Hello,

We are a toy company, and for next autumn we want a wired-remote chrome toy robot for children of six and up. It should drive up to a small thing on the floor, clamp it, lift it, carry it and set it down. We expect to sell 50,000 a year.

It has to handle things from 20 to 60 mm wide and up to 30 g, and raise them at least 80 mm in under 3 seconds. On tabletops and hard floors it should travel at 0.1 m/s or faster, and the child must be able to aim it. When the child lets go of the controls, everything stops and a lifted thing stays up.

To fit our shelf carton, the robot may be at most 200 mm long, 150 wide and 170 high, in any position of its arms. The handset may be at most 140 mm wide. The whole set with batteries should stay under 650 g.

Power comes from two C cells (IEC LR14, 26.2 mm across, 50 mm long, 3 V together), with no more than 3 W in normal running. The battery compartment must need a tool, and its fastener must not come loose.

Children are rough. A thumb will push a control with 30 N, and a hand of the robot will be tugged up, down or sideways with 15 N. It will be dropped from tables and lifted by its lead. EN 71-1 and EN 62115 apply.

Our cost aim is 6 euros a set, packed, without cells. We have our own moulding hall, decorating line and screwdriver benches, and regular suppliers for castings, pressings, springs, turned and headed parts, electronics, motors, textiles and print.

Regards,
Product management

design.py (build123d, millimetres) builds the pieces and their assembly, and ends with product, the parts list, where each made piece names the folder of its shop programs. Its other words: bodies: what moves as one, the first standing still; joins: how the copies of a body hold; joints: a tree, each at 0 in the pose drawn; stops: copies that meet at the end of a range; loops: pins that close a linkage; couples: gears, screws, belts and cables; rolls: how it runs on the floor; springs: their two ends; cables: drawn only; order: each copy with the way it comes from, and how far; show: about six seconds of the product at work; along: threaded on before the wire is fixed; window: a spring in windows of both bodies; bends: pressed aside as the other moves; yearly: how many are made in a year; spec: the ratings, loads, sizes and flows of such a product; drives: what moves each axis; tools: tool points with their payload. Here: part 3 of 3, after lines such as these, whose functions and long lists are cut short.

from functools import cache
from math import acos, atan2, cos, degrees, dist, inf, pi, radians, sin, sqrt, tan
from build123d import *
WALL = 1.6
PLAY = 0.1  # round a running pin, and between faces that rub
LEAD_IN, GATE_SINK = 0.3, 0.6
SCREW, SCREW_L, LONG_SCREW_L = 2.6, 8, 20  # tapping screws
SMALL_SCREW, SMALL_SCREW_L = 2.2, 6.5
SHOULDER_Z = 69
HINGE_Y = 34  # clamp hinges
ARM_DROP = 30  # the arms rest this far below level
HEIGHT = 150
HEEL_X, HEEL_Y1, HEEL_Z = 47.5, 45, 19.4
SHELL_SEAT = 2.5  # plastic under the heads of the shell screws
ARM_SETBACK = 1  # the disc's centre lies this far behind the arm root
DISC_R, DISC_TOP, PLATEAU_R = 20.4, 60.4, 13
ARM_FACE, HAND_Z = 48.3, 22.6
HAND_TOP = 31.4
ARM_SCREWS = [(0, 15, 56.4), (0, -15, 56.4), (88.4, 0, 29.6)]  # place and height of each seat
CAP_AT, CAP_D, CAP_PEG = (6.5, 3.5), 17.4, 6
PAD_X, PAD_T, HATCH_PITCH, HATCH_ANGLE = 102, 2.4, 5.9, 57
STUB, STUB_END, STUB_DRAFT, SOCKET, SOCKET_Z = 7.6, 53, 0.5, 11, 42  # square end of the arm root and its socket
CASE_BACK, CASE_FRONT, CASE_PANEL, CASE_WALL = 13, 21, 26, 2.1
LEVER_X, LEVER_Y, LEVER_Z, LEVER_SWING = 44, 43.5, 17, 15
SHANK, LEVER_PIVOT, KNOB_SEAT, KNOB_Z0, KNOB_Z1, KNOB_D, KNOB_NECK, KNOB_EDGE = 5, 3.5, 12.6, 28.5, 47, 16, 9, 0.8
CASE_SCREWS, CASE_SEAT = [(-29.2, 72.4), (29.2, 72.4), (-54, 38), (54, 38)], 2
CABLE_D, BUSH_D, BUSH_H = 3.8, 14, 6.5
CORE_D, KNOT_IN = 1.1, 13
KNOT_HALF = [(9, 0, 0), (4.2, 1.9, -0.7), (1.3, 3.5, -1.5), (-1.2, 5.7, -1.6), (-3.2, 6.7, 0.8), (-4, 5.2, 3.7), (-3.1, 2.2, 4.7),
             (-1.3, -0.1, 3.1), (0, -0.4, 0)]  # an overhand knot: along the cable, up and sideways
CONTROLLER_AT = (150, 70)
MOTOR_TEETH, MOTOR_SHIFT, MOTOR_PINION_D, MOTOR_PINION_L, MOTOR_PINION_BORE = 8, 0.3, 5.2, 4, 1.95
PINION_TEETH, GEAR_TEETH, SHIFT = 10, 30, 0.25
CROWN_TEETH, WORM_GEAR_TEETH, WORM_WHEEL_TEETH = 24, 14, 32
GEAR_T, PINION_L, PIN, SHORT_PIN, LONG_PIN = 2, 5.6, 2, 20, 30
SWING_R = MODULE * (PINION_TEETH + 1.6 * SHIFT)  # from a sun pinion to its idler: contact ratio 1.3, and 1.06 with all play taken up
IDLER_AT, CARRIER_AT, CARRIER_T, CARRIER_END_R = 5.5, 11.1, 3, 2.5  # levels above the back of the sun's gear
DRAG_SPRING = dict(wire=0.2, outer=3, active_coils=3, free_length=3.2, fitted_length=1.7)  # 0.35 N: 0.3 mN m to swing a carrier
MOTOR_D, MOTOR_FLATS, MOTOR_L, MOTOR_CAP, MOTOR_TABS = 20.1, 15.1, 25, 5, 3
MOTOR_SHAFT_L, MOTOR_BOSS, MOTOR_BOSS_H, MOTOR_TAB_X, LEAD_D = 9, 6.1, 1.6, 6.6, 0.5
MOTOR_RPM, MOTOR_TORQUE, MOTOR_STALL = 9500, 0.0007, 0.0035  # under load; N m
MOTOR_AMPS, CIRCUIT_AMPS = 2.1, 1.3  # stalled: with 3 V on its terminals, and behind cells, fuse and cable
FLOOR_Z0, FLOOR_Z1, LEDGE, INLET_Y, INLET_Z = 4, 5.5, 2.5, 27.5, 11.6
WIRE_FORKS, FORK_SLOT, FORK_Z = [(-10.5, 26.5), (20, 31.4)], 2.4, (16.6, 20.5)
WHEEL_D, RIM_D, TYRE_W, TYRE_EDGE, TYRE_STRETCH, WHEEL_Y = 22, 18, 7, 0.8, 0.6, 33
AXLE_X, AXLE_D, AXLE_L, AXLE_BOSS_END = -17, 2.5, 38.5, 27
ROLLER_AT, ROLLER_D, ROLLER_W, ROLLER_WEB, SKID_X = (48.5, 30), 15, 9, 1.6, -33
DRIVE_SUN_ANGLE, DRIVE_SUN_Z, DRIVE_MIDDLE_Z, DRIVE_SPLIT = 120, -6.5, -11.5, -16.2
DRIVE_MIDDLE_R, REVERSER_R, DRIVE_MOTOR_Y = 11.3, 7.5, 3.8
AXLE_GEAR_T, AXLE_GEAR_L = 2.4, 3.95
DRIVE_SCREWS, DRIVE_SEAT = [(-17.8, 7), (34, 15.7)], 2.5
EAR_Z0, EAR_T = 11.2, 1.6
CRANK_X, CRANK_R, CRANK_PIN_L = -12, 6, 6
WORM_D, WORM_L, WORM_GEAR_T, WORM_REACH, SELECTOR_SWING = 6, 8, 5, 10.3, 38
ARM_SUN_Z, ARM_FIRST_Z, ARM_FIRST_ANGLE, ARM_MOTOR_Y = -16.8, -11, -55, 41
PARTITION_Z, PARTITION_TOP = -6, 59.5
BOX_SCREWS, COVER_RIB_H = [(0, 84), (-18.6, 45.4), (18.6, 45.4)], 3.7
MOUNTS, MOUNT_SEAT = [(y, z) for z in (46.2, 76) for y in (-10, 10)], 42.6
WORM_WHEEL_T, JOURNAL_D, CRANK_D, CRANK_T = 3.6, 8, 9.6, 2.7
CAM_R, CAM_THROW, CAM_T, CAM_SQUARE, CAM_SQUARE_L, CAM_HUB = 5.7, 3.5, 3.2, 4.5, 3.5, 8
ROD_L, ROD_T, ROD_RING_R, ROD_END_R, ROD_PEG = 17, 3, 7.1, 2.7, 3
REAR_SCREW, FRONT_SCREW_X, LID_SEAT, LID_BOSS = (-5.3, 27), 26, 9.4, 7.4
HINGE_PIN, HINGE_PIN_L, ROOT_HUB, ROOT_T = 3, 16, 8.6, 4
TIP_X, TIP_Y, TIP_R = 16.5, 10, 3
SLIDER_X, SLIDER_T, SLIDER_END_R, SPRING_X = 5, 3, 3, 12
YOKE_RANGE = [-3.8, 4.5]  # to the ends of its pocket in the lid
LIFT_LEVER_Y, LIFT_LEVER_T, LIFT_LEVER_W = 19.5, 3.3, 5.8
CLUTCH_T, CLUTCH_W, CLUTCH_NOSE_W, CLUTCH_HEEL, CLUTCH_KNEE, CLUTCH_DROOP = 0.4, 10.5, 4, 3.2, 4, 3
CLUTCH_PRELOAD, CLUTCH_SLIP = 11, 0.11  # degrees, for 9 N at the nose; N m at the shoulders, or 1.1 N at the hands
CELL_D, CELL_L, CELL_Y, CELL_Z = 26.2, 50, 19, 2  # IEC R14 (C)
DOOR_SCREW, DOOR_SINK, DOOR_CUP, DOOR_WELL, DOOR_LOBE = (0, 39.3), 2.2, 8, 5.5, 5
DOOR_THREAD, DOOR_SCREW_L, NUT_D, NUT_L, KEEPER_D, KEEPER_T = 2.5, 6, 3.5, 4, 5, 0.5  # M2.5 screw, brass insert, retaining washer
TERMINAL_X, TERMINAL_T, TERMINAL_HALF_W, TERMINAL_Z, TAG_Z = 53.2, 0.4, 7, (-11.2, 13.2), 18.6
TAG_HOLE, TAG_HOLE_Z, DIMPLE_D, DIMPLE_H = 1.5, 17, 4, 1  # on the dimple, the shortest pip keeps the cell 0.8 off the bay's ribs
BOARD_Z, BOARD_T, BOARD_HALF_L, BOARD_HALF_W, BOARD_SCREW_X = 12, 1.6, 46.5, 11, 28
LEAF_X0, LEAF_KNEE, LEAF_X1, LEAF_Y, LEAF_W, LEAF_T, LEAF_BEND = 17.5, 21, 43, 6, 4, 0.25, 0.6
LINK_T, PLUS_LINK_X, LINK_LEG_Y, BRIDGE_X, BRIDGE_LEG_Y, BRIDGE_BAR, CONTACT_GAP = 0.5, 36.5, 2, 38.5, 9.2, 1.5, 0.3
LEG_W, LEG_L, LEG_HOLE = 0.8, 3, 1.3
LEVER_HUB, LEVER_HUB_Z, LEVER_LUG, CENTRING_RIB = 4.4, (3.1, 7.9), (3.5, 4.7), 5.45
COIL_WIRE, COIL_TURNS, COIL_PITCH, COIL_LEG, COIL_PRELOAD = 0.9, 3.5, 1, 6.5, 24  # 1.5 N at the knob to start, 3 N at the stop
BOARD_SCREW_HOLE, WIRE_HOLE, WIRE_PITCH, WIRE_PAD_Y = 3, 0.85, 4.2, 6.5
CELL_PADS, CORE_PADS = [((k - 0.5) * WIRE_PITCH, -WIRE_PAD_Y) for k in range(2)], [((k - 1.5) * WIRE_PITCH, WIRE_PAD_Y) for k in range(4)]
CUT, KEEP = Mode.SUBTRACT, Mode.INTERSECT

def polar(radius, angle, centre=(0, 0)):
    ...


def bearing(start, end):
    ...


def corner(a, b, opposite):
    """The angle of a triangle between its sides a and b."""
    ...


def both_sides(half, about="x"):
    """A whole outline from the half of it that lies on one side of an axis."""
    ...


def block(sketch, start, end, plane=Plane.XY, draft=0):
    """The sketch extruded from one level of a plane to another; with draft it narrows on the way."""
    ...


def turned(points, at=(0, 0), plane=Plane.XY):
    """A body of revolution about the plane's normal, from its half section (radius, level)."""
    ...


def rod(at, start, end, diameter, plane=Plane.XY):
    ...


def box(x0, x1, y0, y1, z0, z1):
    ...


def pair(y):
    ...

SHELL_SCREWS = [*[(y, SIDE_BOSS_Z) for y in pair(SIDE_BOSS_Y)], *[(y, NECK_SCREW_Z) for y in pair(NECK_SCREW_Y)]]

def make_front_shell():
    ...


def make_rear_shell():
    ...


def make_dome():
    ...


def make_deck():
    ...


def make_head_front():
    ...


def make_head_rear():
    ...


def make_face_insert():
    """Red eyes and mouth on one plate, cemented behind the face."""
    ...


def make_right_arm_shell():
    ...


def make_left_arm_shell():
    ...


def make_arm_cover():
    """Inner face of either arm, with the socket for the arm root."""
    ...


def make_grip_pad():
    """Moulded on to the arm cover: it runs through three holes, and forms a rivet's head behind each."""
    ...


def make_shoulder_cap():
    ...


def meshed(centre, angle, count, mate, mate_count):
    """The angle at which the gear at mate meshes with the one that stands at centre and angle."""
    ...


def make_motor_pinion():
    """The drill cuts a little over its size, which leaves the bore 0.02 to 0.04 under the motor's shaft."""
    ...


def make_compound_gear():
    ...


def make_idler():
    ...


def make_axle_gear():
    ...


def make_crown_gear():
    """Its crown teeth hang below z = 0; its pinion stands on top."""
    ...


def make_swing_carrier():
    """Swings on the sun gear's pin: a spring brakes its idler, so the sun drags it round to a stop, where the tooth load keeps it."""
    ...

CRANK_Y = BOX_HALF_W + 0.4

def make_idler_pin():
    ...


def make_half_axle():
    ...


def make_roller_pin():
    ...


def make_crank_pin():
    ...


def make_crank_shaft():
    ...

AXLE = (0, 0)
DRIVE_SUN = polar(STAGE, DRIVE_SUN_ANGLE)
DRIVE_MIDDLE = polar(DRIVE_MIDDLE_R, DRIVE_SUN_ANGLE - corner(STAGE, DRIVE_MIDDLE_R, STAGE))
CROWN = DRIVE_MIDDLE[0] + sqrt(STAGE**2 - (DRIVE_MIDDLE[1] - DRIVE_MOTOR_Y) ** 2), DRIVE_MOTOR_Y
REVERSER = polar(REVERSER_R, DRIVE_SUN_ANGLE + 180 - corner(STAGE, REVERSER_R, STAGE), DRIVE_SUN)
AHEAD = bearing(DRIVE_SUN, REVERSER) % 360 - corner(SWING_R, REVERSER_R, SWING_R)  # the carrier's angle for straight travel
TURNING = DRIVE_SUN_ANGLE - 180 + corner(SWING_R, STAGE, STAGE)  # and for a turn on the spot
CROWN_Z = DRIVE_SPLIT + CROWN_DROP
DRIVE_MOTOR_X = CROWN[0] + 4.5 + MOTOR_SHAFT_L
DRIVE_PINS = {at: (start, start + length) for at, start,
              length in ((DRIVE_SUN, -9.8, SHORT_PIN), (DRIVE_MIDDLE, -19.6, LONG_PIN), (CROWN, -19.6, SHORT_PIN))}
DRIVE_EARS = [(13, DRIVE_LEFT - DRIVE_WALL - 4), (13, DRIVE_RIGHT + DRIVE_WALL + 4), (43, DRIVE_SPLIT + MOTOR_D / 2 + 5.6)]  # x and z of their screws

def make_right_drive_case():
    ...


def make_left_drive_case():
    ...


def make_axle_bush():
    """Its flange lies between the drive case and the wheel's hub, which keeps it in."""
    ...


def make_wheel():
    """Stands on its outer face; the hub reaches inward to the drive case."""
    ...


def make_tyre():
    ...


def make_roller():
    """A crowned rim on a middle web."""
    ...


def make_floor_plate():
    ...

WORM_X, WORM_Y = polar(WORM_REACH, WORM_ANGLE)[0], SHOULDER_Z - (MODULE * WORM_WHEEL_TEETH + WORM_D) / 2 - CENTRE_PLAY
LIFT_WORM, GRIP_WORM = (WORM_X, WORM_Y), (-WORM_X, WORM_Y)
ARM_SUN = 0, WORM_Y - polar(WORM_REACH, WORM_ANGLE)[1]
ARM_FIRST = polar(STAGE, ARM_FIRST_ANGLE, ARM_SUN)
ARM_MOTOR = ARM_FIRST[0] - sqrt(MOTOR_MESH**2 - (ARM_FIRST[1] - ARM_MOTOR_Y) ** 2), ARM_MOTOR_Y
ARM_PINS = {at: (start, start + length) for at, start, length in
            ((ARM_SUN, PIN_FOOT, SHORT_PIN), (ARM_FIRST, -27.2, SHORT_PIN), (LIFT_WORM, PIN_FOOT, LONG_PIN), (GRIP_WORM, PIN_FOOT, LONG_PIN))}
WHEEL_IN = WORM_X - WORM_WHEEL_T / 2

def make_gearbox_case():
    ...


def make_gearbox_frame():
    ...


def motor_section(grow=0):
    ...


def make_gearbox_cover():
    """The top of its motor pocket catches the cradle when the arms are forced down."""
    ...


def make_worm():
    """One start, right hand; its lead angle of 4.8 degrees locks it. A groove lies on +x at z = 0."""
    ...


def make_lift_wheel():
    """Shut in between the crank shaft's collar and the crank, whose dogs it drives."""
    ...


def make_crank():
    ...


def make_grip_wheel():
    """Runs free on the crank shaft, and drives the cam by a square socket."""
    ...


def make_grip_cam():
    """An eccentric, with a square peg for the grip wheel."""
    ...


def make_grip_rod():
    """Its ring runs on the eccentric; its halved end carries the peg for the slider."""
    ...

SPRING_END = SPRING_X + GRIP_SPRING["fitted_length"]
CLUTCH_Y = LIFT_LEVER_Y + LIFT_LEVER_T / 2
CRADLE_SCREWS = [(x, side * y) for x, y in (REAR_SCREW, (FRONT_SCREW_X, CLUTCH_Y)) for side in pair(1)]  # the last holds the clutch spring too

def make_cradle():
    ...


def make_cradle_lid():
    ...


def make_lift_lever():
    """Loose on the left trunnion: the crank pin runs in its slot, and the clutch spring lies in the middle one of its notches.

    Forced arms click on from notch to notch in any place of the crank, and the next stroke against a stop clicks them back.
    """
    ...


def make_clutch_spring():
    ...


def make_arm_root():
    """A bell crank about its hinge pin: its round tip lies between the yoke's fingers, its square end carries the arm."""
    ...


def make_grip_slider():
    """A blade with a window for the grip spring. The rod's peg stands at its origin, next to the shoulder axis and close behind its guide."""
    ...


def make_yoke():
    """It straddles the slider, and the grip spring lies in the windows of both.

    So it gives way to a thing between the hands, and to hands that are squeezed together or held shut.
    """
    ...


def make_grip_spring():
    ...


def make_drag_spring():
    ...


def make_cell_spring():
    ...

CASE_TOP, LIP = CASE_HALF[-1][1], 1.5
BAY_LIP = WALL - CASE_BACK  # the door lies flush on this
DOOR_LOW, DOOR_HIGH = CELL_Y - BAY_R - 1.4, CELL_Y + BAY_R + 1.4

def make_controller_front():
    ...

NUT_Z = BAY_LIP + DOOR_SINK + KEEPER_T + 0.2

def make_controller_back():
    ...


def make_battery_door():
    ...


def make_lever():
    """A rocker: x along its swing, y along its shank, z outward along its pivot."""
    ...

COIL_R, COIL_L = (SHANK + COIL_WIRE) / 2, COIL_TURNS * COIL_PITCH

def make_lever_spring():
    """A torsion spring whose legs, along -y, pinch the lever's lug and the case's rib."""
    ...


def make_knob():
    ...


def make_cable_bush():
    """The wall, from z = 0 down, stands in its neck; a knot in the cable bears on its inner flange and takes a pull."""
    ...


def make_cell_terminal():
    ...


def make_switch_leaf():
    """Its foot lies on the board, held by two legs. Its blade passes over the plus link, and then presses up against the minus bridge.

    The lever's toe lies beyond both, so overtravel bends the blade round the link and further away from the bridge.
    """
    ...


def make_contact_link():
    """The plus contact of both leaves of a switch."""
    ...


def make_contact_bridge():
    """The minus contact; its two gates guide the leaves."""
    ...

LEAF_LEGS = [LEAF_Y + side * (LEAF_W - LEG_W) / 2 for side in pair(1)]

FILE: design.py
CONTACT_LEGS = [*[(LEAF_X0, y) for y in LEAF_LEGS], (PLUS_LINK_X, LINK_LEG_Y), (BRIDGE_X, BRIDGE_LEG_Y)]
BOARD_HOLES = {"screw": (BOARD_SCREW_HOLE, [(x, 0) for x in pair(BOARD_SCREW_X)]),
               "leg": (LEG_HOLE, [(x, y) for at in CONTACT_LEGS for x in pair(at[0]) for y in pair(at[1])]),
               "wire": (WIRE_HOLE, [*CELL_PADS, *CORE_PADS])}


def make_switch_board():
    with BuildPart() as board:
        with BuildSketch():
            Rectangle(2 * BOARD_HALF_L, 2 * BOARD_HALF_W)
            for diameter, places in BOARD_HOLES.values():
                with Locations(*places):
                    Circle(diameter / 2, mode=CUT)
        extrude(amount=BOARD_T)
    return board.part


# ---------------------------------------------------------------- bought parts


@cache
def make_motor():
    with BuildPart() as motor:
        add(block(motor_section(), 0, MOTOR_CAP - MOTOR_L))
        fillet(motor.faces().sort_by(Axis.Z)[-1].edges(), 0.9)
        add(block(motor_section(-0.5), MOTOR_CAP - MOTOR_L, -MOTOR_L))
        add(rod((0, 0), -MOTOR_L - MOTOR_TABS / 2, MOTOR_BOSS_H, MOTOR_BOSS))
        add([box(x - 0.2, x + 0.2, -1, 1, -MOTOR_L, -MOTOR_L - MOTOR_TABS) for x in pair(MOTOR_TAB_X)])
        add(rod((0, 0), -2.6, MOTOR_BOSS_H, PIN + 0.04), mode=CUT)
    return motor.part


def make_motor_shaft():
    return turned([(0, -2.5), (PIN / 2, -2.5), (PIN / 2, MOTOR_SHAFT_L - 0.2), (PIN / 2 - 0.2, MOTOR_SHAFT_L), (0, MOTOR_SHAFT_L)])


def make_capacitor():
    with BuildPart() as capacitor:
        add(turned(both_sides([(0, 1.9), (1.2, 1.9, 0.6)])))
        add(rod((0, 0), -MOTOR_TAB_X - 0.6, MOTOR_TAB_X + 0.6, LEAD_D))
    return capacitor.part


def make_cell():
    return turned([(0, 0), (CELL_D / 2, 0, 0.6), (CELL_D / 2, CELL_L - 1.6, 0.6), (3.3, CELL_L - 1.6), (3.3, CELL_L, 0.4), (0, CELL_L)])


@cache
def make_dowel(diameter, length):
    r, edge = diameter / 2, diameter / 10
    return turned([(0, 0), (r - edge, 0), (r, edge), (r, length - edge), (r - edge, length), (0, length)])


@cache
def make_tapping_screw(diameter, length):
    r, head, high = diameter / 2, diameter * 0.95, diameter * 0.83
    with BuildPart() as screw:
        add(turned([(0, -length), (0.1 * diameter, -length), (r, 0.8 * diameter - length), (r, 0), (head, 0), (head, high * 0.55),
                    (head * 0.67, high), (0, high)]))
        add([box(-r * k, r * k, -r * (1.2 - k), r * (1.2 - k), high * 0.45, high) for k in (0.2, 1)], mode=CUT)
    return screw.part


def make_door_screw():
    r = DOOR_THREAD / 2
    with BuildPart() as screw:
        add(turned([(0, -DOOR_SCREW_L), (r - LEAD_IN, -DOOR_SCREW_L), (r, LEAD_IN - DOOR_SCREW_L), (r, 0), (2 * r, 0), (2 * r, 0.9), (1.45, 2.1),
                    (0, 2.1)]))
        add([box(-r * k, r * k, -r * (1.2 - k), r * (1.2 - k), 0.9, 2.1) for k in (0.2, 1)], mode=CUT)
    return screw.part


def make_ring(diameter, length):
    """The insert or the retaining washer on the door's screw."""
    return turned([(DOOR_THREAD / 2, 0), (diameter / 2, 0), (diameter / 2, -length), (DOOR_THREAD / 2, -length)])


# ---------------------------------------------------------------- places

X, Y, Z = Vector(1, 0, 0), Vector(0, 1, 0), Vector(0, 0, 1)
FLIP = Rot(180, 0, 0)


def facing(origin, way, across=None):
    """The place at a point whose z axis looks the given way."""
    return Plane(origin, x_dir=across, z_dir=way).location


def spot(at, level, angle=0):
    return Location((*at, level), (0, 0, angle))


# Travel drive
DRIVE_BOX = facing((AXLE_X, 0, WHEEL_D / 2), -Y, X)
DRIVE_IDLER = polar(SWING_R, AHEAD, DRIVE_SUN)
LEFT_TURN = 2
SUN_TURN = meshed(AXLE, LEFT_TURN, GEAR_TEETH, DRIVE_SUN, PINION_TEETH)
MIDDLE_TURN = meshed(DRIVE_SUN, SUN_TURN, GEAR_TEETH, DRIVE_MIDDLE, PINION_TEETH)
CROWN_TURN = meshed(DRIVE_MIDDLE, MIDDLE_TURN, GEAR_TEETH, CROWN, PINION_TEETH)
IDLER_TURN = meshed(DRIVE_SUN, SUN_TURN, PINION_TEETH, DRIVE_IDLER, PINION_TEETH)
REVERSER_TURN = meshed(DRIVE_IDLER, IDLER_TURN, PINION_TEETH, REVERSER, PINION_TEETH)
RIGHT_TURN = meshed(REVERSER, REVERSER_TURN, PINION_TEETH, AXLE, GEAR_TEETH)
DRIVE_LEVEL = DRIVE_BOX * Pos(0, 0, DRIVE_SUN_Z)
AXLES = [DRIVE_BOX * Rot(0, 0, LEFT_TURN) * FLIP, DRIVE_BOX * Rot(0, 0, RIGHT_TURN)]  # left and right, each with z outward
WHEELS = [axle * Pos(0, 0, WHEEL_Y + TYRE_W) * FLIP for axle in AXLES]
ROLLERS = [facing((ROLLER_AT[0], side * ROLLER_AT[1], ROLLER_D / 2), side * Y, X) for side in (1, -1)]

# Arm gearbox; the crank stands at its dead centre, with the arms down
ARM_BOX = Plane.YZ.location
CRANK_TURN = 0.2 - degrees(acos(CRANK_R / -CRANK_X))
ROD_END = polar(SLIDER_X, ARM_DROP, (-CRANK_X, 0))  # seen from the crank shaft
CAM_LEAD = corner(CAM_THROW, dist((0, 0), ROD_END), ROD_L)  # from here to the hands' widest
CAM_TURN = bearing((0, 0), ROD_END) - CAM_LEAD
WORM_TURNS = [90 + WORM_WHEEL_TEETH * (turn - 90) for turn in (CRANK_TURN, CAM_TURN)]
SELECTOR = 90 - SELECTOR_SWING / 2
ARM_IDLER = polar(SWING_R, SELECTOR, ARM_SUN)
ARM_IDLER_TURN = meshed(LIFT_WORM, WORM_TURNS[0], WORM_GEAR_TEETH, ARM_IDLER, PINION_TEETH)
ARM_SUN_TURN = meshed(ARM_IDLER, ARM_IDLER_TURN, PINION_TEETH, ARM_SUN, PINION_TEETH)
ARM_FIRST_TURN = meshed(ARM_SUN, ARM_SUN_TURN, GEAR_TEETH, ARM_FIRST, PINION_TEETH)
CRANK_AXIS = facing((CRANK_X, 0, SHOULDER_Z), Y, X)
CRANK, CAM = CRANK_AXIS * Rot(0, 0, CRANK_TURN), CRANK_AXIS * Rot(0, 0, CAM_TURN)
ECCENTRIC = polar(CAM_THROW, CAM_TURN)
ROD = CRANK_AXIS * spot(ECCENTRIC, 0, bearing(ECCENTRIC, ROD_END))
WORMS = [ARM_BOX * spot(at, CRANK_X, turn) for at, turn in zip((LIFT_WORM, GRIP_WORM), WORM_TURNS)]

# Both trains: travel first, arms second
MOTORS = [DRIVE_BOX * facing((DRIVE_MOTOR_X, DRIVE_MOTOR_Y, DRIVE_SPLIT), -X, Z), ARM_BOX * spot(ARM_MOTOR, PARTITION_Z) * FLIP]
MOTOR_TURNS = [(180 + CROWN_TURN * CROWN_TEETH) / MOTOR_TEETH, -meshed(ARM_FIRST, ARM_FIRST_TURN, GEAR_TEETH, ARM_MOTOR, MOTOR_TEETH)]
COMPOUNDS = [DRIVE_LEVEL * spot(DRIVE_SUN, 0, SUN_TURN), DRIVE_BOX * spot(DRIVE_MIDDLE, DRIVE_MIDDLE_Z, MIDDLE_TURN),
             ARM_BOX * spot(ARM_SUN, ARM_SUN_Z, ARM_SUN_TURN) * FLIP, ARM_BOX * spot(ARM_FIRST, ARM_FIRST_Z, ARM_FIRST_TURN) * FLIP]
CARRIERS = [DRIVE_LEVEL * spot(DRIVE_SUN, CARRIER_AT, AHEAD), ARM_BOX * spot(ARM_SUN, ARM_SUN_Z - CARRIER_AT, SELECTOR) * FLIP]
IDLERS = [DRIVE_LEVEL * spot(DRIVE_IDLER, IDLER_AT, IDLER_TURN), ARM_BOX * spot(ARM_IDLER, ARM_SUN_Z - IDLER_AT, ARM_IDLER_TURN) * FLIP,
          DRIVE_LEVEL * spot(REVERSER, IDLER_AT - PLAY, REVERSER_TURN)]
DRAG_SEATS = [place * Pos(0, 0, -DRAG_SPRING["fitted_length"]) for place in IDLERS[:2]]
GEAR_PINS = [(place * spot(at, start), end - start) for place, pins in ((DRIVE_BOX, DRIVE_PINS), (ARM_BOX, ARM_PINS))
             for at, (start, end) in pins.items()]

# Arms: right first, left second
CRADLE = Location((0, 0, SHOULDER_Z), (0, ARM_DROP, 0))
ARMS = [CRADLE * Pos(-ARM_SETBACK, 0, 0) * Rot(turn, 0, 0) for turn in (90, -90)]
ROOTS = [CRADLE * Pos(0, -HINGE_Y, 0), CRADLE * Pos(0, HINGE_Y, 0) * FLIP]
LIFT_LEVER = CRADLE * facing((0, LIFT_LEVER_Y + LIFT_LEVER_T, 0), -Y, X)
CLUTCH = CRADLE * spot(CRADLE_SCREWS[-1], LID_SEAT)

# Controller
HANDSET = facing((*CONTROLLER_AT, 0), X, Y)
BOARD = HANDSET * Pos(0, LEVER_Y, BOARD_Z)
LEVERS = [HANDSET * facing((side * LEVER_X, LEVER_Y, LEVER_Z), side * X, side * Y) for side in pair(1)]
COILS = [lever * spot((0, 0), (sum(LEVER_HUB_Z) - COIL_L) / 2 - PLAY, 180) for lever in LEVERS]
LEAVES = [BOARD * spot((side * LEAF_X0, y), 0, 90 - 90 * side) for side in pair(1) for y in pair(LEAF_Y)]
LINKS, BRIDGES = ([BOARD * facing((x - LINK_T / 2, 0, 0), X, Y) for x in pair(at)] for at in (PLUS_LINK_X, BRIDGE_X))
DOOR_AXIS = HANDSET * spot(DOOR_SCREW, 0) * FLIP
CELL_AXIS = HANDSET * facing((0, CELL_Y, CELL_Z), X, Y)
BUSHES = [facing((-HEEL_X, INLET_Y, INLET_Z), -X, Z), HANDSET * facing((0, CASE_TOP, 0), Y, X)]

if __name__ == "__main__":
    screw, long_screw = make_tapping_screw(SCREW, SCREW_L), make_tapping_screw(SCREW, LONG_SCREW_L)
    small_screw = make_tapping_screw(SMALL_SCREW, SMALL_SCREW_L)
    assembly = Compound(children=[
        Location() * make_front_shell(),  # Front shell-1
        Rot(0, 0, 180) * make_rear_shell(),  # Rear shell-1
        Location() * make_dome(),  # Dome-1
        Location() * make_deck(),  # Deck-1
        Location() * make_head_front(),  # Head front-1
        Rot(0, 0, 180) * make_head_rear(),  # Head rear-1
        Location() * make_face_insert(),  # Face insert-1
        *[facing((-SHELL_SEAT, y, z), -X) * screw for y, z in SHELL_SCREWS],  # Shell screw
        *[facing((-MOUNT_SEAT, y, z), -X) * screw for y, z in MOUNTS],  # Mount screw

        Location() * make_floor_plate(),  # Floor plate-1

        *[place * make_roller() for place in ROLLERS],  # Roller
        *[place * Pos(0, 0, -SHORT_PIN / 2) * make_roller_pin() for place in ROLLERS],  # Roller pin
        DRIVE_BOX * make_right_drive_case(),  # Right drive case-1
        DRIVE_BOX * make_left_drive_case(),  # Left drive case-1
        *[DRIVE_BOX * spot(at, DRIVE_SPLIT - DRIVE_SEAT) * FLIP * screw for at in DRIVE_SCREWS],  # Drive screw
        *[Pos(AXLE_X + x, -z, EAR_Z0 + EAR_T) * screw for x, z in DRIVE_EARS],  # Chassis screw
        DRIVE_BOX * spot(CROWN, CROWN_Z, CROWN_TURN) * make_crown_gear(),  # Crown gear-1
        *[axle * Pos(0, 0, PLAY) * make_half_axle() for axle in AXLES],  # Half axle
        *[axle * Pos(0, 0, PLAY + AXLE_GEAR_L) * FLIP * make_axle_gear() for axle in AXLES],  # Axle gear
        *[axle * Pos(0, 0, AXLE_BOSS_END) * FLIP * make_axle_bush() for axle in AXLES],  # Axle bush
        *[place * make_wheel() for place in WHEELS],  # Wheel
        *[place * make_tyre() for place in WHEELS],  # Tyre

        *[place * make_motor() for place in MOTORS],  # Motor
        *[place * make_motor_shaft() for place in MOTORS],  # Motor shaft
        *[place * spot((0, 0), MOTOR_SHAFT_L - MOTOR_PINION_L, turn) * make_motor_pinion() for place, turn in zip(MOTORS, MOTOR_TURNS)],  # Motor pinion
        *[place * facing((0, 0, -MOTOR_L - MOTOR_TABS - LEAD_D / 2), X) * make_capacitor() for place in MOTORS],  # Motor capacitor
        *[place * make_compound_gear() for place in COMPOUNDS],  # Compound gear
        *[place * make_swing_carrier() for place in CARRIERS],  # Swing carrier
        *[place * make_idler() for place in IDLERS],  # Idler
        *[place * make_drag_spring() for place in DRAG_SEATS],  # Drag spring
        *[place * make_idler_pin() for place in (*DRAG_SEATS, IDLERS[2] * Pos(0, 0, -PLAY))],  # Idler pin
        *[place * make_dowel(PIN, SHORT_PIN) for place, length in GEAR_PINS if length < LONG_PIN - 1],  # Gear pin
        *[place * make_dowel(PIN, LONG_PIN) for place, length in GEAR_PINS if length > LONG_PIN - 1],  # Long gear pin

        ARM_BOX * make_gearbox_case(),  # Gearbox case-1
        ARM_BOX * make_gearbox_frame(),  # Gearbox frame-1
        ARM_BOX * make_gearbox_cover(),  # Gearbox cover-1
        *[ARM_BOX * spot(at, WALL) * long_screw for at in BOX_SCREWS],  # Gearbox screw
        *[place * make_worm() for place in WORMS],  # Worm
        CRANK * make_crank_shaft(),  # Crank shaft-1
        CRANK * Pos(0, 0, WHEEL_IN) * make_lift_wheel(),  # Lift wheel-1
        CRANK * Pos(0, 0, CRANK_Y) * make_crank(),  # Crank-1
        CRANK * Pos(CRANK_R, 0, CRANK_Y) * make_crank_pin(),  # Crank pin-1
        CAM * Pos(0, 0, -WORM_X - WORM_WHEEL_T / 2) * make_grip_wheel(),  # Grip wheel-1
        CAM * make_grip_cam(),  # Grip cam-1
        ROD * make_grip_rod(),  # Grip rod-1

        CRADLE * make_cradle(),  # Cradle-1
        CRADLE * make_cradle_lid(),  # Cradle lid-1
        LIFT_LEVER * make_lift_lever(),  # Lift lever-1
        CLUTCH * make_clutch_spring(),  # Clutch spring-1
        *[CRADLE * spot(at, LID_SEAT + CLUTCH_T * (at == CRADLE_SCREWS[-1])) * screw for at in CRADLE_SCREWS],  # Cradle screw
        *[CRADLE * Pos(0, y, -HINGE_PIN_L / 2) * make_dowel(HINGE_PIN, HINGE_PIN_L) for y in pair(HINGE_Y)],  # Hinge pin
        CRADLE * make_yoke(),  # Yoke-1
        CRADLE * facing((SLIDER_X, 0, 0), Y, X) * make_grip_slider(),  # Grip slider-1
        CRADLE * facing((SPRING_X, 0, 0), X) * make_grip_spring(),  # Grip spring-1
        *[place * make_arm_root() for place in ROOTS],  # Arm root
        *[arm * make_arm_cover() for arm in ARMS],  # Arm cover
        *[arm * Pos(ARM_SETBACK, 0, STUB_END + WALL) * screw for arm in ARMS],  # Root screw
        ARMS[0] * make_right_arm_shell(),  # Right arm shell-1
        ARMS[1] * make_left_arm_shell(),  # Left arm shell-1
        *[arm * Pos(*at) * small_screw for arm in ARMS for at in ARM_SCREWS],  # Arm screw
        *[arm * make_grip_pad() for arm in ARMS],  # Grip pad
        *[arm * Pos(CAP_AT[0], side * CAP_AT[1], DISC_TOP) * make_shoulder_cap() for arm, side in zip(ARMS, (1, -1))],  # Shoulder cap

        HANDSET * make_controller_front(),  # Controller front-1
        HANDSET * make_controller_back(),  # Controller back-1
        *[HANDSET * spot(at, -CASE_SEAT) * FLIP * screw for at in CASE_SCREWS],  # Controller screw
        HANDSET * make_battery_door(),  # Battery door-1
        DOOR_AXIS * Pos(0, 0, CASE_BACK - DOOR_SINK) * make_door_screw(),  # Door screw-1
        DOOR_AXIS * Pos(0, 0, PLAY + KEEPER_T - NUT_Z) * make_ring(KEEPER_D, KEEPER_T),  # Retaining washer-1
        DOOR_AXIS * Pos(0, 0, -NUT_Z) * make_ring(NUT_D, NUT_L),  # Door insert-1
        *[place * make_lever() for place in LEVERS],  # Lever
        *[place * make_lever_spring() for place in COILS],  # Lever spring
        *[HANDSET * Pos(x, LEVER_Y, KNOB_Z0) * make_knob() for x in pair(LEVER_X)],  # Knob
        BOARD * Pos(0, 0, -BOARD_T) * make_switch_board(),  # Switch board-1
        *[BOARD * Pos(x, 0, -BOARD_T) * FLIP * screw for x in pair(BOARD_SCREW_X)],  # Board screw
        *[place * make_switch_leaf() for place in LEAVES],  # Switch leaf
        *[place * make_contact_link() for place in LINKS],  # Contact link
        *[place * make_contact_bridge() for place in BRIDGES],  # Contact bridge
        *[HANDSET * facing((side * TERMINAL_X, CELL_Y, 0), side * X, Z) * make_cell_terminal() for side in pair(1)],  # Cell terminal
        CELL_AXIS * Pos(0, 0, -TERMINAL_X) * make_cell_spring(),  # Cell spring-1
        *[CELL_AXIS * Pos(0, 0, TERMINAL_X - DIMPLE_H - k * CELL_L) * make_cell() for k in (2, 1)],  # Cell
        *[place * make_cable_bush() for place in BUSHES],  # Cable bush
    ])


# ---------------------------------------------------------------- the product


def point(place, x=0, y=0, z=0):
    return [round(v, 3) for v in (place * Pos(x, y, z)).position]


def arrow(place, x=0, y=0, z=1):
    return [round(v, 4) for v in (place * Pos(x, y, z)).position - place.position]


def copies(name, first, last):
    return [f"{name}-{k}" for k in range(first, last + 1)]


def made(material, finish, *names, **more):
    return {name: {"folder": name.lower().replace(" ", "_"), "material": material, "finish": finish, **more} for name in names}


def bought(what, *names, **more):
    return {name: {"bought": what, **more} for name in names}


def hinge(name, place, on="frame", **more):
    return {"name": name, "type": "hinge", "on": on, "moves": name, "at": point(place), "axis": arrow(place), **more}


def slide(name, on, travel, **more):
    return {"name": name, "type": "slide", "on": on, "moves": name, "at": point(CRADLE, TIP_X), "axis": CRADLE_ON, "range": travel, **more}


def held(*moving):
    """The arms' joints that stand still while others move: the worms lock crank and cam, and the springs hold clutch and yoke."""
    return {name: 0 for name in ("lift crank", "grip cam", "lift clutch", "yoke") if name not in moving}


def gear(follows, drive, ratio, *between, **more):
    return {"follows": follows, "drive": drive, "ratio": ratio, "between": list(between), **more}


def put(names, way=None, travel=30, **more):
    step = {"put": [names] if isinstance(names, str) else names, **more}
    return {**step, "from": list(way), "travel": travel} if way is not None else step


def group(name, *steps):
    return {"group": name, "steps": list(steps)}


def wire(diameter, finish, *through):
    return {"d": diameter, "finish": finish, "through": [["frame", list(at), list(way)] for at, way in through]}


def cell_lead(side, colour):
    pad = CELL_PADS[side > 0]
    return wire(CORE_D, f"{colour} plastic", (point(HANDSET, side * TERMINAL_X, CELL_Y, TAG_Z - 0.8), (0.3, -side, 0)),
                (point(HANDSET, side * 25, CELL_Y + 5, TAG_Z + 2), (0, -side, 0.3)),
                (point(BOARD, pad[0] + side * 4.5, pad[1] - 2, 8), (0, -side, 0.5)), (point(BOARD, *pad), -X))


def knot(bush):
    """The cable's points and directions, from a bush inward through the knot behind it."""
    line = [*KNOT_HALF, *[(-along, up, -aside) for along, up, aside in KNOT_HALF[-2::-1]]]
    points = [Vector(point(bush, up, aside, along - KNOT_IN)) for along, up, aside in line]
    inward = Vector(arrow(bush, z=-1))
    return list(zip(points, [inward, *[(after - before).normalized() for before, after in zip(points, points[2:])], inward]))


def board_core(k):
    """From the end of the cable's jacket to the back of the switch board."""
    return wire(CORE_D, CORE_COLOURS[k], (KNOTS[1][-1][0] + Y * (k - 1.5) * 0.8, -Z),
                (point(BOARD, *CORE_PADS[k], -BOARD_T - 3), X), (point(BOARD, *CORE_PADS[k], -BOARD_T), X))


def motor_core(k):
    """From the knot over the left axle and through the forks to the travel motor, or up through the waist to the arm motor."""
    motor, side = k // 2, (1, -1)[k % 2]
    tab = Vector(point(MOTORS[motor], side * MOTOR_TAB_X, 0, 0.7 - MOTOR_L - MOTOR_TABS))
    shift = Vector(0, -side, 2 * motor - 1) * (CORE_D / 2 + 0.05)
    rear, front = (Vector(*at, FORK_Z[0] + FORK_SLOT / 2 + PLAY) + shift for at in WIRE_FORKS)
    along = [(KNOTS[0][-1][0] + shift, X), (rear - X * 6, X), (rear, X)]
    if motor:
        end = [(Vector(4, 25, 26) + shift, (1, -0.5, 0.7)), (Vector(20, 16, 34) + shift, (1, -1, 0.3)), (tab + Vector(1.5, 3.5, -6.5), (0, -1, 0.6)),
               (tab, Z)]
    else:
        end = [(front - X * 14, X), (front + X * (10 + side), X), (tab + Vector(1.5, 5.4 + side, 5 + 0.7 * side), -Y), (tab, -Z)]
    return wire(CORE_D, CORE_COLOURS[k], *along, *end)


def coil_tip(k, leg):
    return point(COILS[k], (1 - 2 * leg) * COIL_R, -COIL_LEG, leg * COIL_L)


def lever_group(k):
    return group(f"lever {k}", put(f"Lever-{k}"), put(f"Lever spring-{k}", arrow(LEVERS[k - 1]), 15))


def motor_group(k):
    way = arrow(MOTORS[k - 1])
    return group(f"motor {k}", put([f"Motor-{k}", f"Motor shaft-{k}"]), put(f"Motor pinion-{k}", way, 10))


def carrier_group(k):
    way = arrow(IDLERS[k - 1], z=-1)
    return group(f"carrier {k}", put(f"Swing carrier-{k}"), put(f"Idler-{k}", way, 10), put(f"Drag spring-{k}", way, 10),
                 put(f"Idler pin-{k}", way, 15))


def axle_group(k):
    return group(f"axle {k}", put(f"Half axle-{k}"), put(f"Axle gear-{k}", arrow(AXLES[k - 1], z=-1), 10))


def wheel_group(k):
    return group(f"wheel {k}", put(f"Wheel-{k}"), put(f"Tyre-{k}", arrow(WHEELS[k - 1])))


def arm_steps(k, shell):
    out = arrow(ARMS[k - 1])
    return [group(f"cover {k}", put(f"Arm cover-{k}"), put(f"Grip pad-{k}", arrow(ARMS[k - 1], z=-1), 10)), put(f"@cover {k}", out),
            put(f"Root screw-{k}", out),
            put(shell, out), put(copies("Arm screw", 3 * k - 2, 3 * k), out), put(f"Shoulder cap-{k}", out)]


BLACK, NATURAL = "black plastic", "#e8e2cf plastic"
MOTOR = "small brushed DC motor 130, 3 V, 12000 rpm"
SPUR = GEAR_TEETH / PINION_TEETH
TRAVEL_RATIO = CROWN_TEETH / MOTOR_TEETH * SPUR**3  # 81
ARM_RATIO = GEAR_TEETH / MOTOR_TEETH * SPUR * WORM_GEAR_TEETH / PINION_TEETH * WORM_WHEEL_TEETH  # 504
TRAVEL_YIELD, ARM_YIELD = 0.6, 0.2  # efficiencies of the greased gear trains
CORE_COLOURS = [f"{colour} plastic" for colour in ("red", "blue", "yellow", "white")]
CABLE_RUN = [((168, 70, 110), X), ((205, 62, 85), (0.5, -0.2, -1)), ((228, 56, 30), (0.2, 0, -1)), ((208, 62, 4), (-1, 0.4, 0)),
             ((190, 70, 32), (0, 0.2, 1)), ((210, 80, 62), (1, 0.4, 0)), ((232, 95, 30), (0, 0.5, -1)), ((205, 138, 2), (-1, 0.8, 0)),
             ((125, 145, 2), (-1, -0.3, 0)), ((40, 85, 2), (-1, -0.5, 0)), ((-35, 70, 2), (-1, -0.1, 0)), ((-60, 64, 3), (-1, -0.5, 0.1)),
             ((-73, 44, 8), (0, -1, 0.2))]
KNOTS = [knot(bush) for bush in BUSHES]
SLIDER_RANGE, ARM_RANGE = [-3.5, 4.2], [-11.6, 8.6]  # the eccentric's stroke; with the yoke at its stops
CAM_OPEN, CAM_SHUT = round(CAM_LEAD), round(CAM_LEAD) + 180
STEERING_SWING = round(TURNING - AHEAD, 1)
CRADLE_UP, CRADLE_ON = arrow(CRADLE), arrow(CRADLE, 1, 0, 0)
PAD_CENTRE = PAD_X, 0, HAND_Z - PAD_T
ARM_TORQUE = round(1000 * MOTOR_TORQUE * ARM_RATIO * ARM_YIELD)  # N mm at the crank or the cam

product = {
    "name": "Wired-remote chrome toy robot",
    "yearly": 50000,
    "pieces": {
        # "chrome" is aluminium from the vapour, between two coats of lacquer
        **made("ABS", "chrome", "Front shell", "Rear shell", "Deck", "Head front", "Head rear", "Shoulder cap"),
        **made("ABS", "clear", "Dome"),  # the clear grade of ABS, MABS, which bends where crystal polystyrene splinters
        **made("PS", "#a01824 plastic", "Face insert"),
        **made("ABS", BLACK, "Right arm shell", "Left arm shell", "Arm cover", "Cradle", "Cradle lid"),
        **made("ABS", BLACK, "Floor plate", "Right drive case", "Left drive case", "Wheel", "Gearbox case", "Gearbox frame", "Gearbox cover"),
        **made("ABS", BLACK, "Controller front", "Controller back", "Battery door", "Knob"),
        **made("PC", BLACK, "Lever"),
        **made("acetal (POM)", BLACK, "Roller", "Arm root", "Yoke"),
        **made("acetal (POM)", NATURAL, "Grip rod", "Lift lever"),
        **made("acetal (POM)", NATURAL, "Crown gear", "Compound gear", "Idler", "Axle gear", "Axle bush", "Swing carrier", "Worm", "Crank"),
        **made("PA6", NATURAL, "Lift wheel", "Grip wheel", "Grip cam", "Grip slider"),
        **made("TPE", "black rubber", "Grip pad", "Cable bush"),
        **made("rubber", "black rubber", "Tyre"),
        **made("brass C360", "brass", "Motor pinion"),
        **made("cold-heading steel C10C", "nickel", "Idler pin", "Roller pin", "Crank pin", "Half axle", "Crank shaft"),
        **made("spring steel", "steel", "Grip spring", "Drag spring", "Lever spring"),
        **made("spring steel", "steel", "Clutch spring", flexible=True),
        **made("spring steel", "nickel", "Cell spring"),
        **made("steel DC01", "nickel", "Cell terminal"),
        **made("FR4", "green", "Switch board"),
        **made("phosphor bronze", "phosphor bronze", "Switch leaf", flexible=True),
        **made("brass C260", "brass", "Contact link", "Contact bridge"),
        **bought(MOTOR, "Motor", material="steel", finish="zinc steel", grams=16.6),
        **bought(MOTOR, "Motor shaft", material="steel", finish="steel", grams=0.3),
        **bought("axial ceramic capacitor 100 nF 50 V", "Motor capacitor", material="ceramic", finish="#c8892c plastic", grams=0.1),
        **bought("alkaline cell LR14 (C) 1.5 V", "Cell", material="steel", finish="zinc steel", grams=65),
        **bought(f"TAPPING {SCREW}x{SCREW_L}", "Shell screw", "Mount screw", "Drive screw", "Chassis screw", "Cradle screw", "Root screw",
                 "Controller screw", "Board screw"),
        **bought(f"TAPPING {SCREW}x{LONG_SCREW_L}", "Gearbox screw"),
        **bought(f"TAPPING {SMALL_SCREW}x{SMALL_SCREW_L}", "Arm screw", finish="blackened steel"),
        **bought(f"ISO7045 M{DOOR_THREAD}x{DOOR_SCREW_L}", "Door screw", finish="blackened steel"),
        **bought(f"INSERT M{DOOR_THREAD}x{NUT_L}", "Door insert"),
        **bought(f"nylon screw retaining washer M{DOOR_THREAD}, {KEEPER_D} x {KEEPER_T}", "Retaining washer", material="PA6", finish=NATURAL,
                 grams=0.01, threads=[{"male": False, "d": DOOR_THREAD, "pitch": 0.45, "from": [0, 0, 0], "to": [0, 0, -KEEPER_T]}]),
        **bought(f"ISO2338 {PIN}x{SHORT_PIN}", "Gear pin"),
        **bought(f"ISO2338 {PIN}x{LONG_PIN}", "Long gear pin"),
        **bought(f"ISO2338 {HINGE_PIN}x{HINGE_PIN_L}", "Hinge pin"),
    },
    "bodies": {
        "frame": ["Rear shell-1"],
        "left wheel": ["Half axle-1", "Axle gear-1", "Wheel-1", "Tyre-1"], "right wheel": ["Half axle-2", "Axle gear-2", "Wheel-2", "Tyre-2"],
        "left roller": ["Roller-1"], "right roller": ["Roller-2"],
        "travel rotor": ["Motor shaft-1", "Motor pinion-1"], "crown": ["Crown gear-1"], "travel middle": ["Compound gear-2"],
        "travel sun": ["Compound gear-1"],
        "steering swing": ["Swing carrier-1", "Idler pin-1", "Drag spring-1"], "travel idler": ["Idler-1"], "reverser": ["Idler-3"],
        "arm rotor": ["Motor shaft-2", "Motor pinion-2"], "arm first": ["Compound gear-4"], "arm sun": ["Compound gear-3"],
        "selector": ["Swing carrier-2", "Idler pin-2", "Drag spring-2"], "arm idler": ["Idler-2"], "lift worm": ["Worm-1"],
        "grip worm": ["Worm-2"],
        "lift crank": ["Crank shaft-1", "Lift wheel-1", "Crank-1", "Crank pin-1"], "lift clutch": ["Lift lever-1"],
        "shoulders": ["Cradle-1", "Cradle lid-1", *copies("Cradle screw", 1, 4), *copies("Hinge pin", 1, 2), "Clutch spring-1"],
        "grip cam": ["Grip wheel-1", "Grip cam-1"], "grip rod": ["Grip rod-1"], "grip slider": ["Grip slider-1", "Grip spring-1"],
        "yoke": ["Yoke-1"],
        **{name: [f"Arm root-{k}", f"Arm cover-{k}", f"Root screw-{k}", shell, *copies("Arm screw", 3 * k - 2, 3 * k), f"Grip pad-{k}",
                  f"Shoulder cap-{k}"]
           for k, name, shell in ((1, "right arm", "Right arm shell-1"), (2, "left arm", "Left arm shell-1"))},
        "travel lever": ["Lever-1", "Knob-1"], "arm lever": ["Lever-2", "Knob-2"],
    },
    "joins": [
        ["Head front-1", "Head rear-1", "glue"], ["Face insert-1", "Head front-1", "glue"], ["Head front-1", "Deck-1", "glue"],
        ["Head rear-1", "Deck-1", "glue"],
        *[[f"{a}-{k}", f"{b}-{k}", how] for k in (1, 2) for a, b, how in (
            ("Motor pinion", "Motor shaft", "press"), ("Motor capacitor", "Motor", "solder"), ("Idler pin", "Swing carrier", "press"),
            ("Axle gear", "Half axle", "press"),
            ("Wheel", "Half axle", "press"), ("Tyre", "Wheel", "press"), ("Grip pad", "Arm cover", "overmould"), ("Knob", "Lever", "glue"))],
        *[[pin, "Floor plate-1", "press"] for pin in copies("Roller pin", 1, 2)],
        *[[pin, "Cradle-1", "press"] for pin in copies("Hinge pin", 1, 2)],
        ["Axle bush-1", "Left drive case-1", "press"], ["Axle bush-2", "Right drive case-1", "press"],
        ["Idler pin-3", "Right drive case-1", "press"], ["Crank-1", "Crank shaft-1", "press"], ["Crank pin-1", "Crank-1", "press"],
        ["Shoulder cap-1", "Right arm shell-1", "glue"], ["Shoulder cap-2", "Left arm shell-1", "glue"],
        ["Door insert-1", "Controller back-1", "press"],
        *[[name, "Switch board-1", "solder"] for name in (*copies("Switch leaf", 1, 4), *copies("Contact link", 1, 2),
                                                          *copies("Contact bridge", 1, 2))],
        ["Cell spring-1", "Cell terminal-1", "solder"],
    ],
    "joints": [
        # Travel. Reversed, the motor swings the idler from the reverser to the right axle gear, and the robot turns on the spot.
        hinge("left wheel", DRIVE_BOX * Pos(0, 0, -WHEEL_Y) * FLIP),
        hinge("right wheel", DRIVE_BOX * Pos(0, 0, WHEEL_Y) * FLIP),
        hinge("left roller", ROLLERS[0]),
        hinge("right roller", ROLLERS[1] * FLIP),
        hinge("travel rotor", MOTORS[0]),
        hinge("crown", DRIVE_BOX * spot(CROWN, CROWN_Z)),
        hinge("travel middle", COMPOUNDS[1]),
        hinge("travel sun", COMPOUNDS[0]),
        hinge("steering swing", CARRIERS[0], range=[STEERING_SWING, 0], holds_by="load"),
        hinge("travel idler", IDLERS[0], "steering swing"),
        hinge("reverser", IDLERS[2]),
        # Arm gearbox. The selector lies against the lift worm; reversed, the motor swings it over to the grip worm.
        hinge("arm rotor", MOTORS[1]),
        hinge("arm first", COMPOUNDS[3]),
        hinge("arm sun", COMPOUNDS[2]),
        hinge("selector", CARRIERS[1], range=[-SELECTOR_SWING, 0], holds_by="load"),
        hinge("arm idler", IDLERS[1], "selector"),
        hinge("lift worm", WORMS[0]),
        hinge("grip worm", WORMS[1]),
        hinge("lift crank", CRANK, after=held("lift crank")),
        hinge("grip cam", CAM, after=held("grip cam")),
        hinge("grip rod", ROD, "grip cam", after=held("grip cam")),
        # Lift and clamp: the ranges are the strokes of crank and cam. By hand the arms can be forced 2 degrees further
        hinge("shoulders", CRADLE * Rot(90, 0, 0), range=[0, 2 * ARM_DROP], after=held("lift crank")),
        hinge("lift clutch", LIFT_LEVER, "shoulders", range=[-2 * ARM_DROP, 0], after=held("lift clutch"),
              holds_by=["Clutch spring-1", "Lift lever-1"]),  # with the crank up, it clicks as far the other way
        slide("grip slider", "shoulders", SLIDER_RANGE, after=held("grip cam")),
        slide("yoke", "grip slider", YOKE_RANGE, after=held("yoke")),
        hinge("right arm", ROOTS[0], "shoulders", range=ARM_RANGE, after=held("yoke")),
        hinge("left arm", ROOTS[1], "shoulders", range=ARM_RANGE, after=held("yoke")),
        # Controller: pushed, the levers drive ahead and clamp; pulled, they turn and lift. Let go, their springs centre them.
        hinge("travel lever", LEVERS[0] * FLIP, range=[-LEVER_SWING, LEVER_SWING], holds_by="hand"),
        hinge("arm lever", LEVERS[1], range=[-LEVER_SWING, LEVER_SWING], holds_by="hand"),
    ],
    "stops": [
        *[{"joint": joint, "at": at, "between": [lever, "Controller front-1"]}
          for joint, lever in (("travel lever", "Lever-1"), ("arm lever", "Lever-2")) for at in pair(LEVER_SWING)],
        *[{"joint": "steering swing", "at": at, "between": ["Swing carrier-1", "Right drive case-1"]} for at in (STEERING_SWING, 0)],
        *[{"joint": "selector", "at": at, "between": ["Swing carrier-2", "Gearbox case-1"]} for at in (-SELECTOR_SWING, 0)],
        *[{"joint": "yoke", "at": at, "between": ["Yoke-1", "Cradle lid-1"]} for at in YOKE_RANGE],
    ],
    "loops": [
        {"between": ["lift clutch", "lift crank"], "type": "slot", "at": point(CRANK, CRANK_R, 0, CLUTCH_Y), "axis": list(Y), "along": CRADLE_ON},
        {"between": ["grip rod", "grip slider"], "at": point(CRADLE, SLIDER_X), "axis": list(Y)},
        *[{"between": ["yoke", arm], "type": "slot", "at": point(CRADLE, TIP_X, y), "axis": CRADLE_UP, "along": list(Y)}
          for arm, y in (("right arm", -TIP_Y), ("left arm", TIP_Y))],
    ],
    # The couples are those of straight travel and of lifting. Swung over, Idler-1 drives Axle gear-2 directly and Idler-2 drives
    # Worm-2, and on the way each idler rolls on its sun. A follower takes one couple only
    "couples": [
        gear("travel sun", "left wheel", SPUR, "Compound gear-1", "Axle gear-1"),
        gear("travel middle", "travel sun", -SPUR, "Compound gear-2", "Compound gear-1"),
        gear("crown", "travel middle", -SPUR, "Crown gear-1", "Compound gear-2"),
        gear("travel rotor", "crown", CROWN_TEETH / MOTOR_TEETH, "Motor pinion-1", "Crown gear-1"),
        gear("travel idler", "travel sun", -1, "Idler-1", "Compound gear-1"),
        gear("reverser", "travel idler", -1, "Idler-3", "Idler-1"),
        gear("right wheel", "reverser", 1 / SPUR, "Axle gear-2", "Idler-3"),
        gear("lift worm", "lift crank", WORM_WHEEL_TEETH, "Worm-1", "Lift wheel-1"),
        gear("grip worm", "grip cam", WORM_WHEEL_TEETH, "Worm-2", "Grip wheel-1"),
        gear("arm idler", "lift worm", WORM_GEAR_TEETH / PINION_TEETH, "Idler-2", "Worm-1"),
        gear("arm sun", "arm idler", -1, "Compound gear-3", "Idler-2"),
        gear("arm first", "arm sun", -SPUR, "Compound gear-4", "Compound gear-3"),
        gear("arm rotor", "arm first", -GEAR_TEETH / MOTOR_TEETH, "Motor pinion-2", "Compound gear-4"),
    ],
    "bends": [*[[f"Switch leaf-{k}", f"Lever-{(k + 1) // 2}"] for k in range(1, 5)], ["Clutch spring-1", "Lift lever-1"]],
    "springs": [
        {"copy": "Grip spring-1", "from": ["grip slider", point(CRADLE, SPRING_X)], "to": ["yoke", point(CRADLE, SPRING_END)], "window": True},
        *[{"copy": f"Lever spring-{k + 1}", "from": ["frame", coil_tip(k, 0)], "to": [lever, coil_tip(k, 1)], "window": True}
          for k, lever in enumerate(("travel lever", "arm lever"))],
        *[{"copy": f"Drag spring-{k + 1}", "from": [carrier, point(DRAG_SEATS[k])], "to": [idler, point(IDLERS[k])]}
          for k, (carrier, idler) in enumerate((("steering swing", "travel idler"), ("selector", "arm idler")))],
    ],
    "rolls": {"along": list(X), "wheels": [["left wheel", "Tyre-1"], ["right wheel", "Tyre-2"], ["left roller", "Roller-1"],
                                           ["right roller", "Roller-2"]], "driven_by": "left wheel"},
    # Each motor has two jobs but is listed once: the travel motor also drives the right wheel and steers,
    # and the arm motor, run the other way, turns the grip cam at the same ratio
    # The lift clutch limits the crank's torque, and the grip spring keeps the cam's under 0.05 N m, so the arm motor doesn't stall.
    "drives": [
        {"joint": joint, "by": [f"Motor-{k}", f"Motor shaft-{k}"], "rated": round(MOTOR_TORQUE * ratio * share, 3),
         "peak": round(min(MOTOR_STALL * CIRCUIT_AMPS / MOTOR_AMPS * ratio * share, slip), 3),
         "speed": round(6 * MOTOR_RPM / ratio)}
        for joint, k, ratio, share, slip in (("left wheel", 1, TRAVEL_RATIO, TRAVEL_YIELD, inf),
                                             ("lift crank", 2, ARM_RATIO, ARM_YIELD, CLUTCH_SLIP))
    ],
    "tools": [{"on": "Grip pad-1", "at": point(ARMS[0], *PAD_CENTRE), "payload_kg": 0.03}],
    # Supply: two C cells in series, 3 V, through two leads to J1 on the switch board. A motor takes up to 0.5 A running and 1.3 A
    # stalled; each has a resettable fuse of its own (F1, F2) that holds 0.5 A and trips by 1 A.
    # The travel lever's leaves (X1, X2) reverse the travel motor on cores 1 and 2 of J2, the arm lever's leaves (X3, X4) the arm
    # motor on cores 3 and 4. A lever that is let go centres itself, cuts its motor off and shorts it.
    # There are no sensors, brakes or lamps, and no wire crosses a joint. The cable is knotted behind each bush.
    "cables": [
        wire(CABLE_D, "black rubber", *[(at, -way) for at, way in KNOTS[1][::-1]], (point(BUSHES[1], z=12), Z), *CABLE_RUN,
             (point(BUSHES[0], z=BUSH_H + 2), X), *KNOTS[0]),
        *[cell_lead(side, colour) for side, colour in ((-1, "black"), (1, "red"))],
        *[board_core(k) for k in range(4)], *[motor_core(k) for k in range(4)],
    ],
    "order": [
        put("Rear shell-1"), put("Cable bush-1", -Z),
        group("arm unit",
              put("Gearbox case-1"),
              group("crank", put("Crank shaft-1"), put("Lift wheel-1", Y), put("Crank-1", Y),
                    group("eccentric", put("Grip cam-1"), put("Grip rod-1", Y, 10)), put("@eccentric", -Y), put("Grip wheel-1", -Y)),
              put("@crank", X),
              put("Worm-1", path=[[0, 0, -2], [40, 0, 0]]), put("Worm-2", path=[[0, 0, -2], [40, 0, 0]]),
              put(copies("Long gear pin", 2, 3), X, 40),
              carrier_group(2), put("@carrier 2", path=[arrow(ARM_BOX, *polar(2, bearing(LIFT_WORM, ARM_IDLER)), 0), [40, 0, 0]]),
              put("Compound gear-3", path=[arrow(ARM_BOX, *polar(-3, SELECTOR), 0), [40, 0, 0]]), put(copies("Gear pin", 3, 4), X, 40),
              put("Compound gear-4", X),
              put("Gearbox frame-1", X), motor_group(2), put("@motor 2", X),
              group("cradle", put("Cradle-1"), put("Lift lever-1", path=[[0, -12, 0], arrow(CRADLE, -40, 0, 0)]),
                    put(copies("Hinge pin", 1, 2), CRADLE_UP),
                    put("Gearbox cover-1", turn={"at": point(CRADLE), "axis": list(Y), "angle": ARM_DROP},
                        path=[arrow(CRADLE, 2.7, 0, 0), arrow(CRADLE, 0, 0, -40)])),
              put("@cradle", X, 40), put(copies("Gearbox screw", 1, 3), X, 50), put("Crank pin-1", Y), put("Motor capacitor-2", X),
              group("slider", put("Grip slider-1"), put("Grip spring-1", Y, 10)),
              put("@slider", path=[[0, SLIDER_T / 2 + PLAY, 0], arrow(CRADLE, 0, 0, 30)]),
              put(copies("Arm root", 1, 2), CRADLE_UP), put("Yoke-1", CRADLE_UP), put("Cradle lid-1", CRADLE_UP),
              put("Clutch spring-1", CRADLE_UP), put(copies("Cradle screw", 1, 4), CRADLE_UP)),
        put("@arm unit", X, 90), put(copies("Mount screw", 1, 4), -X),
        group("chassis",
              put("Floor plate-1"), put(copies("Roller", 1, 2), Z), put("Roller pin-1", Y), put("Roller pin-2", -Y),
              group("drive", put("Right drive case-1"), put(["Gear pin-1", "Gear pin-2", "Long gear pin-1"], Y, 40), carrier_group(1),
                    put("@carrier 1", Y),
                    put("Idler-3", Y), put("Idler pin-3", Y), axle_group(2), put("@axle 2", Y, 60), axle_group(1), put("@axle 1", Y),
                    put("Compound gear-1", Y), put("Compound gear-2", Y), put("Crown gear-1", Y), motor_group(1), put("@motor 1", Y),
                    put("Left drive case-1", Y, 40),
                    put(copies("Drive screw", 1, 2), Y), put("Motor capacitor-1", X), put("Axle bush-1", Y), put("Axle bush-2", -Y),
                    wheel_group(1), put("@wheel 1", Y), wheel_group(2), put("@wheel 2", -Y)),
              put("@drive", Z), put(copies("Chassis screw", 1, 3), Z)),
        put("@chassis", X, 110),
        group("head", put("Head front-1"), put("Face insert-1", -X, 40), put("Head rear-1", -X), put("Deck-1", -Z), put("Dome-1", Z, 50)),
        put("@head", X, 90), put("Front shell-1", X, 90), put(copies("Shell screw", 1, 4), -X, 50),
        *arm_steps(1, "Right arm shell-1"), *arm_steps(2, "Left arm shell-1"),
        group("controller",
              put("Controller front-1"), lever_group(1), put("@lever 1", -X, 50), lever_group(2), put("@lever 2", -X, 50),
              put(copies("Knob", 1, 2), X),
              group("board", put("Switch board-1"), put(copies("Contact link", 1, 2), X), put(copies("Switch leaf", 1, 4), X),
                    put(copies("Contact bridge", 1, 2), X)),
              put("@board", -X), put(copies("Board screw", 1, 2), -X), put("Cable bush-2", -X),
              group("back", put("Controller back-1"), group("minus", put("Cell terminal-1"), put("Cell spring-1", Y)), put("@minus", -X, 40),
                    put("Cell terminal-2", -X, 40), put("Door insert-1", -X)),
              put("@back", -X), put(copies("Controller screw", 1, 4), -X)),

        put("@controller", Z, 100), put("Cell-1", -X), put("Cell-2", -X), put("Retaining washer-1", -X),
        put("Battery door-1", turn={"at": point(HANDSET, 0, DOOR_LOW, BAY_LIP), "axis": list(Y), "angle": -15}, path=[[-1, 0, 3], [-20, 0, 0]]),
        put("Door screw-1", -X),
    ],
    "show": [
        {"move": {"arm lever": -LEVER_SWING}, "seconds": 0.15},
        {"move": {**held(), "grip cam": CAM_OPEN}, "seconds": 0.8, "steady": True},
        {"move": {"arm lever": 0, "travel lever": -LEVER_SWING}, "seconds": 0.15},
        {"move": {"left wheel": 300}, "seconds": 0.6},
        {"move": {"arm lever": -LEVER_SWING, "travel lever": 0}, "seconds": 0.15},
        {"move": {**held(), "grip cam": CAM_SHUT}, "seconds": 1.2, "steady": True},
        {"move": {"arm lever": LEVER_SWING}, "seconds": 0.2},
        {"move": {**held(), "grip cam": CAM_SHUT, "lift crank": -180 - 2 * ARM_DROP}, "seconds": 1.7, "steady": True},
        {"move": {"arm lever": 0, "travel lever": -LEVER_SWING}, "seconds": 0.15},
        {"move": {"left wheel": 600}, "seconds": 0.6},
        {"move": {"arm lever": LEVER_SWING, "travel lever": 0}, "seconds": 0.15},
        {"move": {**held(), "grip cam": CAM_SHUT, "lift crank": -360}, "seconds": 0.9, "steady": True},
    ],
    "spec": {
        "grams": 475,  # an estimate: robot 255, controller 90, cells 130
        "size": [None, None, HEIGHT], "volts": 3, "watts": 3,
        # Estimates: a child's thumb on a lever, and a tug at one of the robot's hands
        "loads": [{"joint": "travel lever", "newtons": 30}, {"joint": "arm lever", "newtons": 30},
                  *[{"on": "Right arm shell-1", "newtons": 15, "way": list(way), "at": point(ARMS[0], PAD_CENTRE[0], 0, HAND_TOP)}
                    for way in (-Z, Z, -Y, Y)]],
        "work": [{"drive": "lift crank", "by": "motor", "out": "shoulders", "travel": 2 * ARM_DROP, "newtons": 45, "rated": ARM_TORQUE},
                 {"drive": "grip cam", "by": "motor", "out": "grip slider", "travel": 2 * CAM_THROW, "newtons": 12, "rated": ARM_TORQUE}],
    },
}
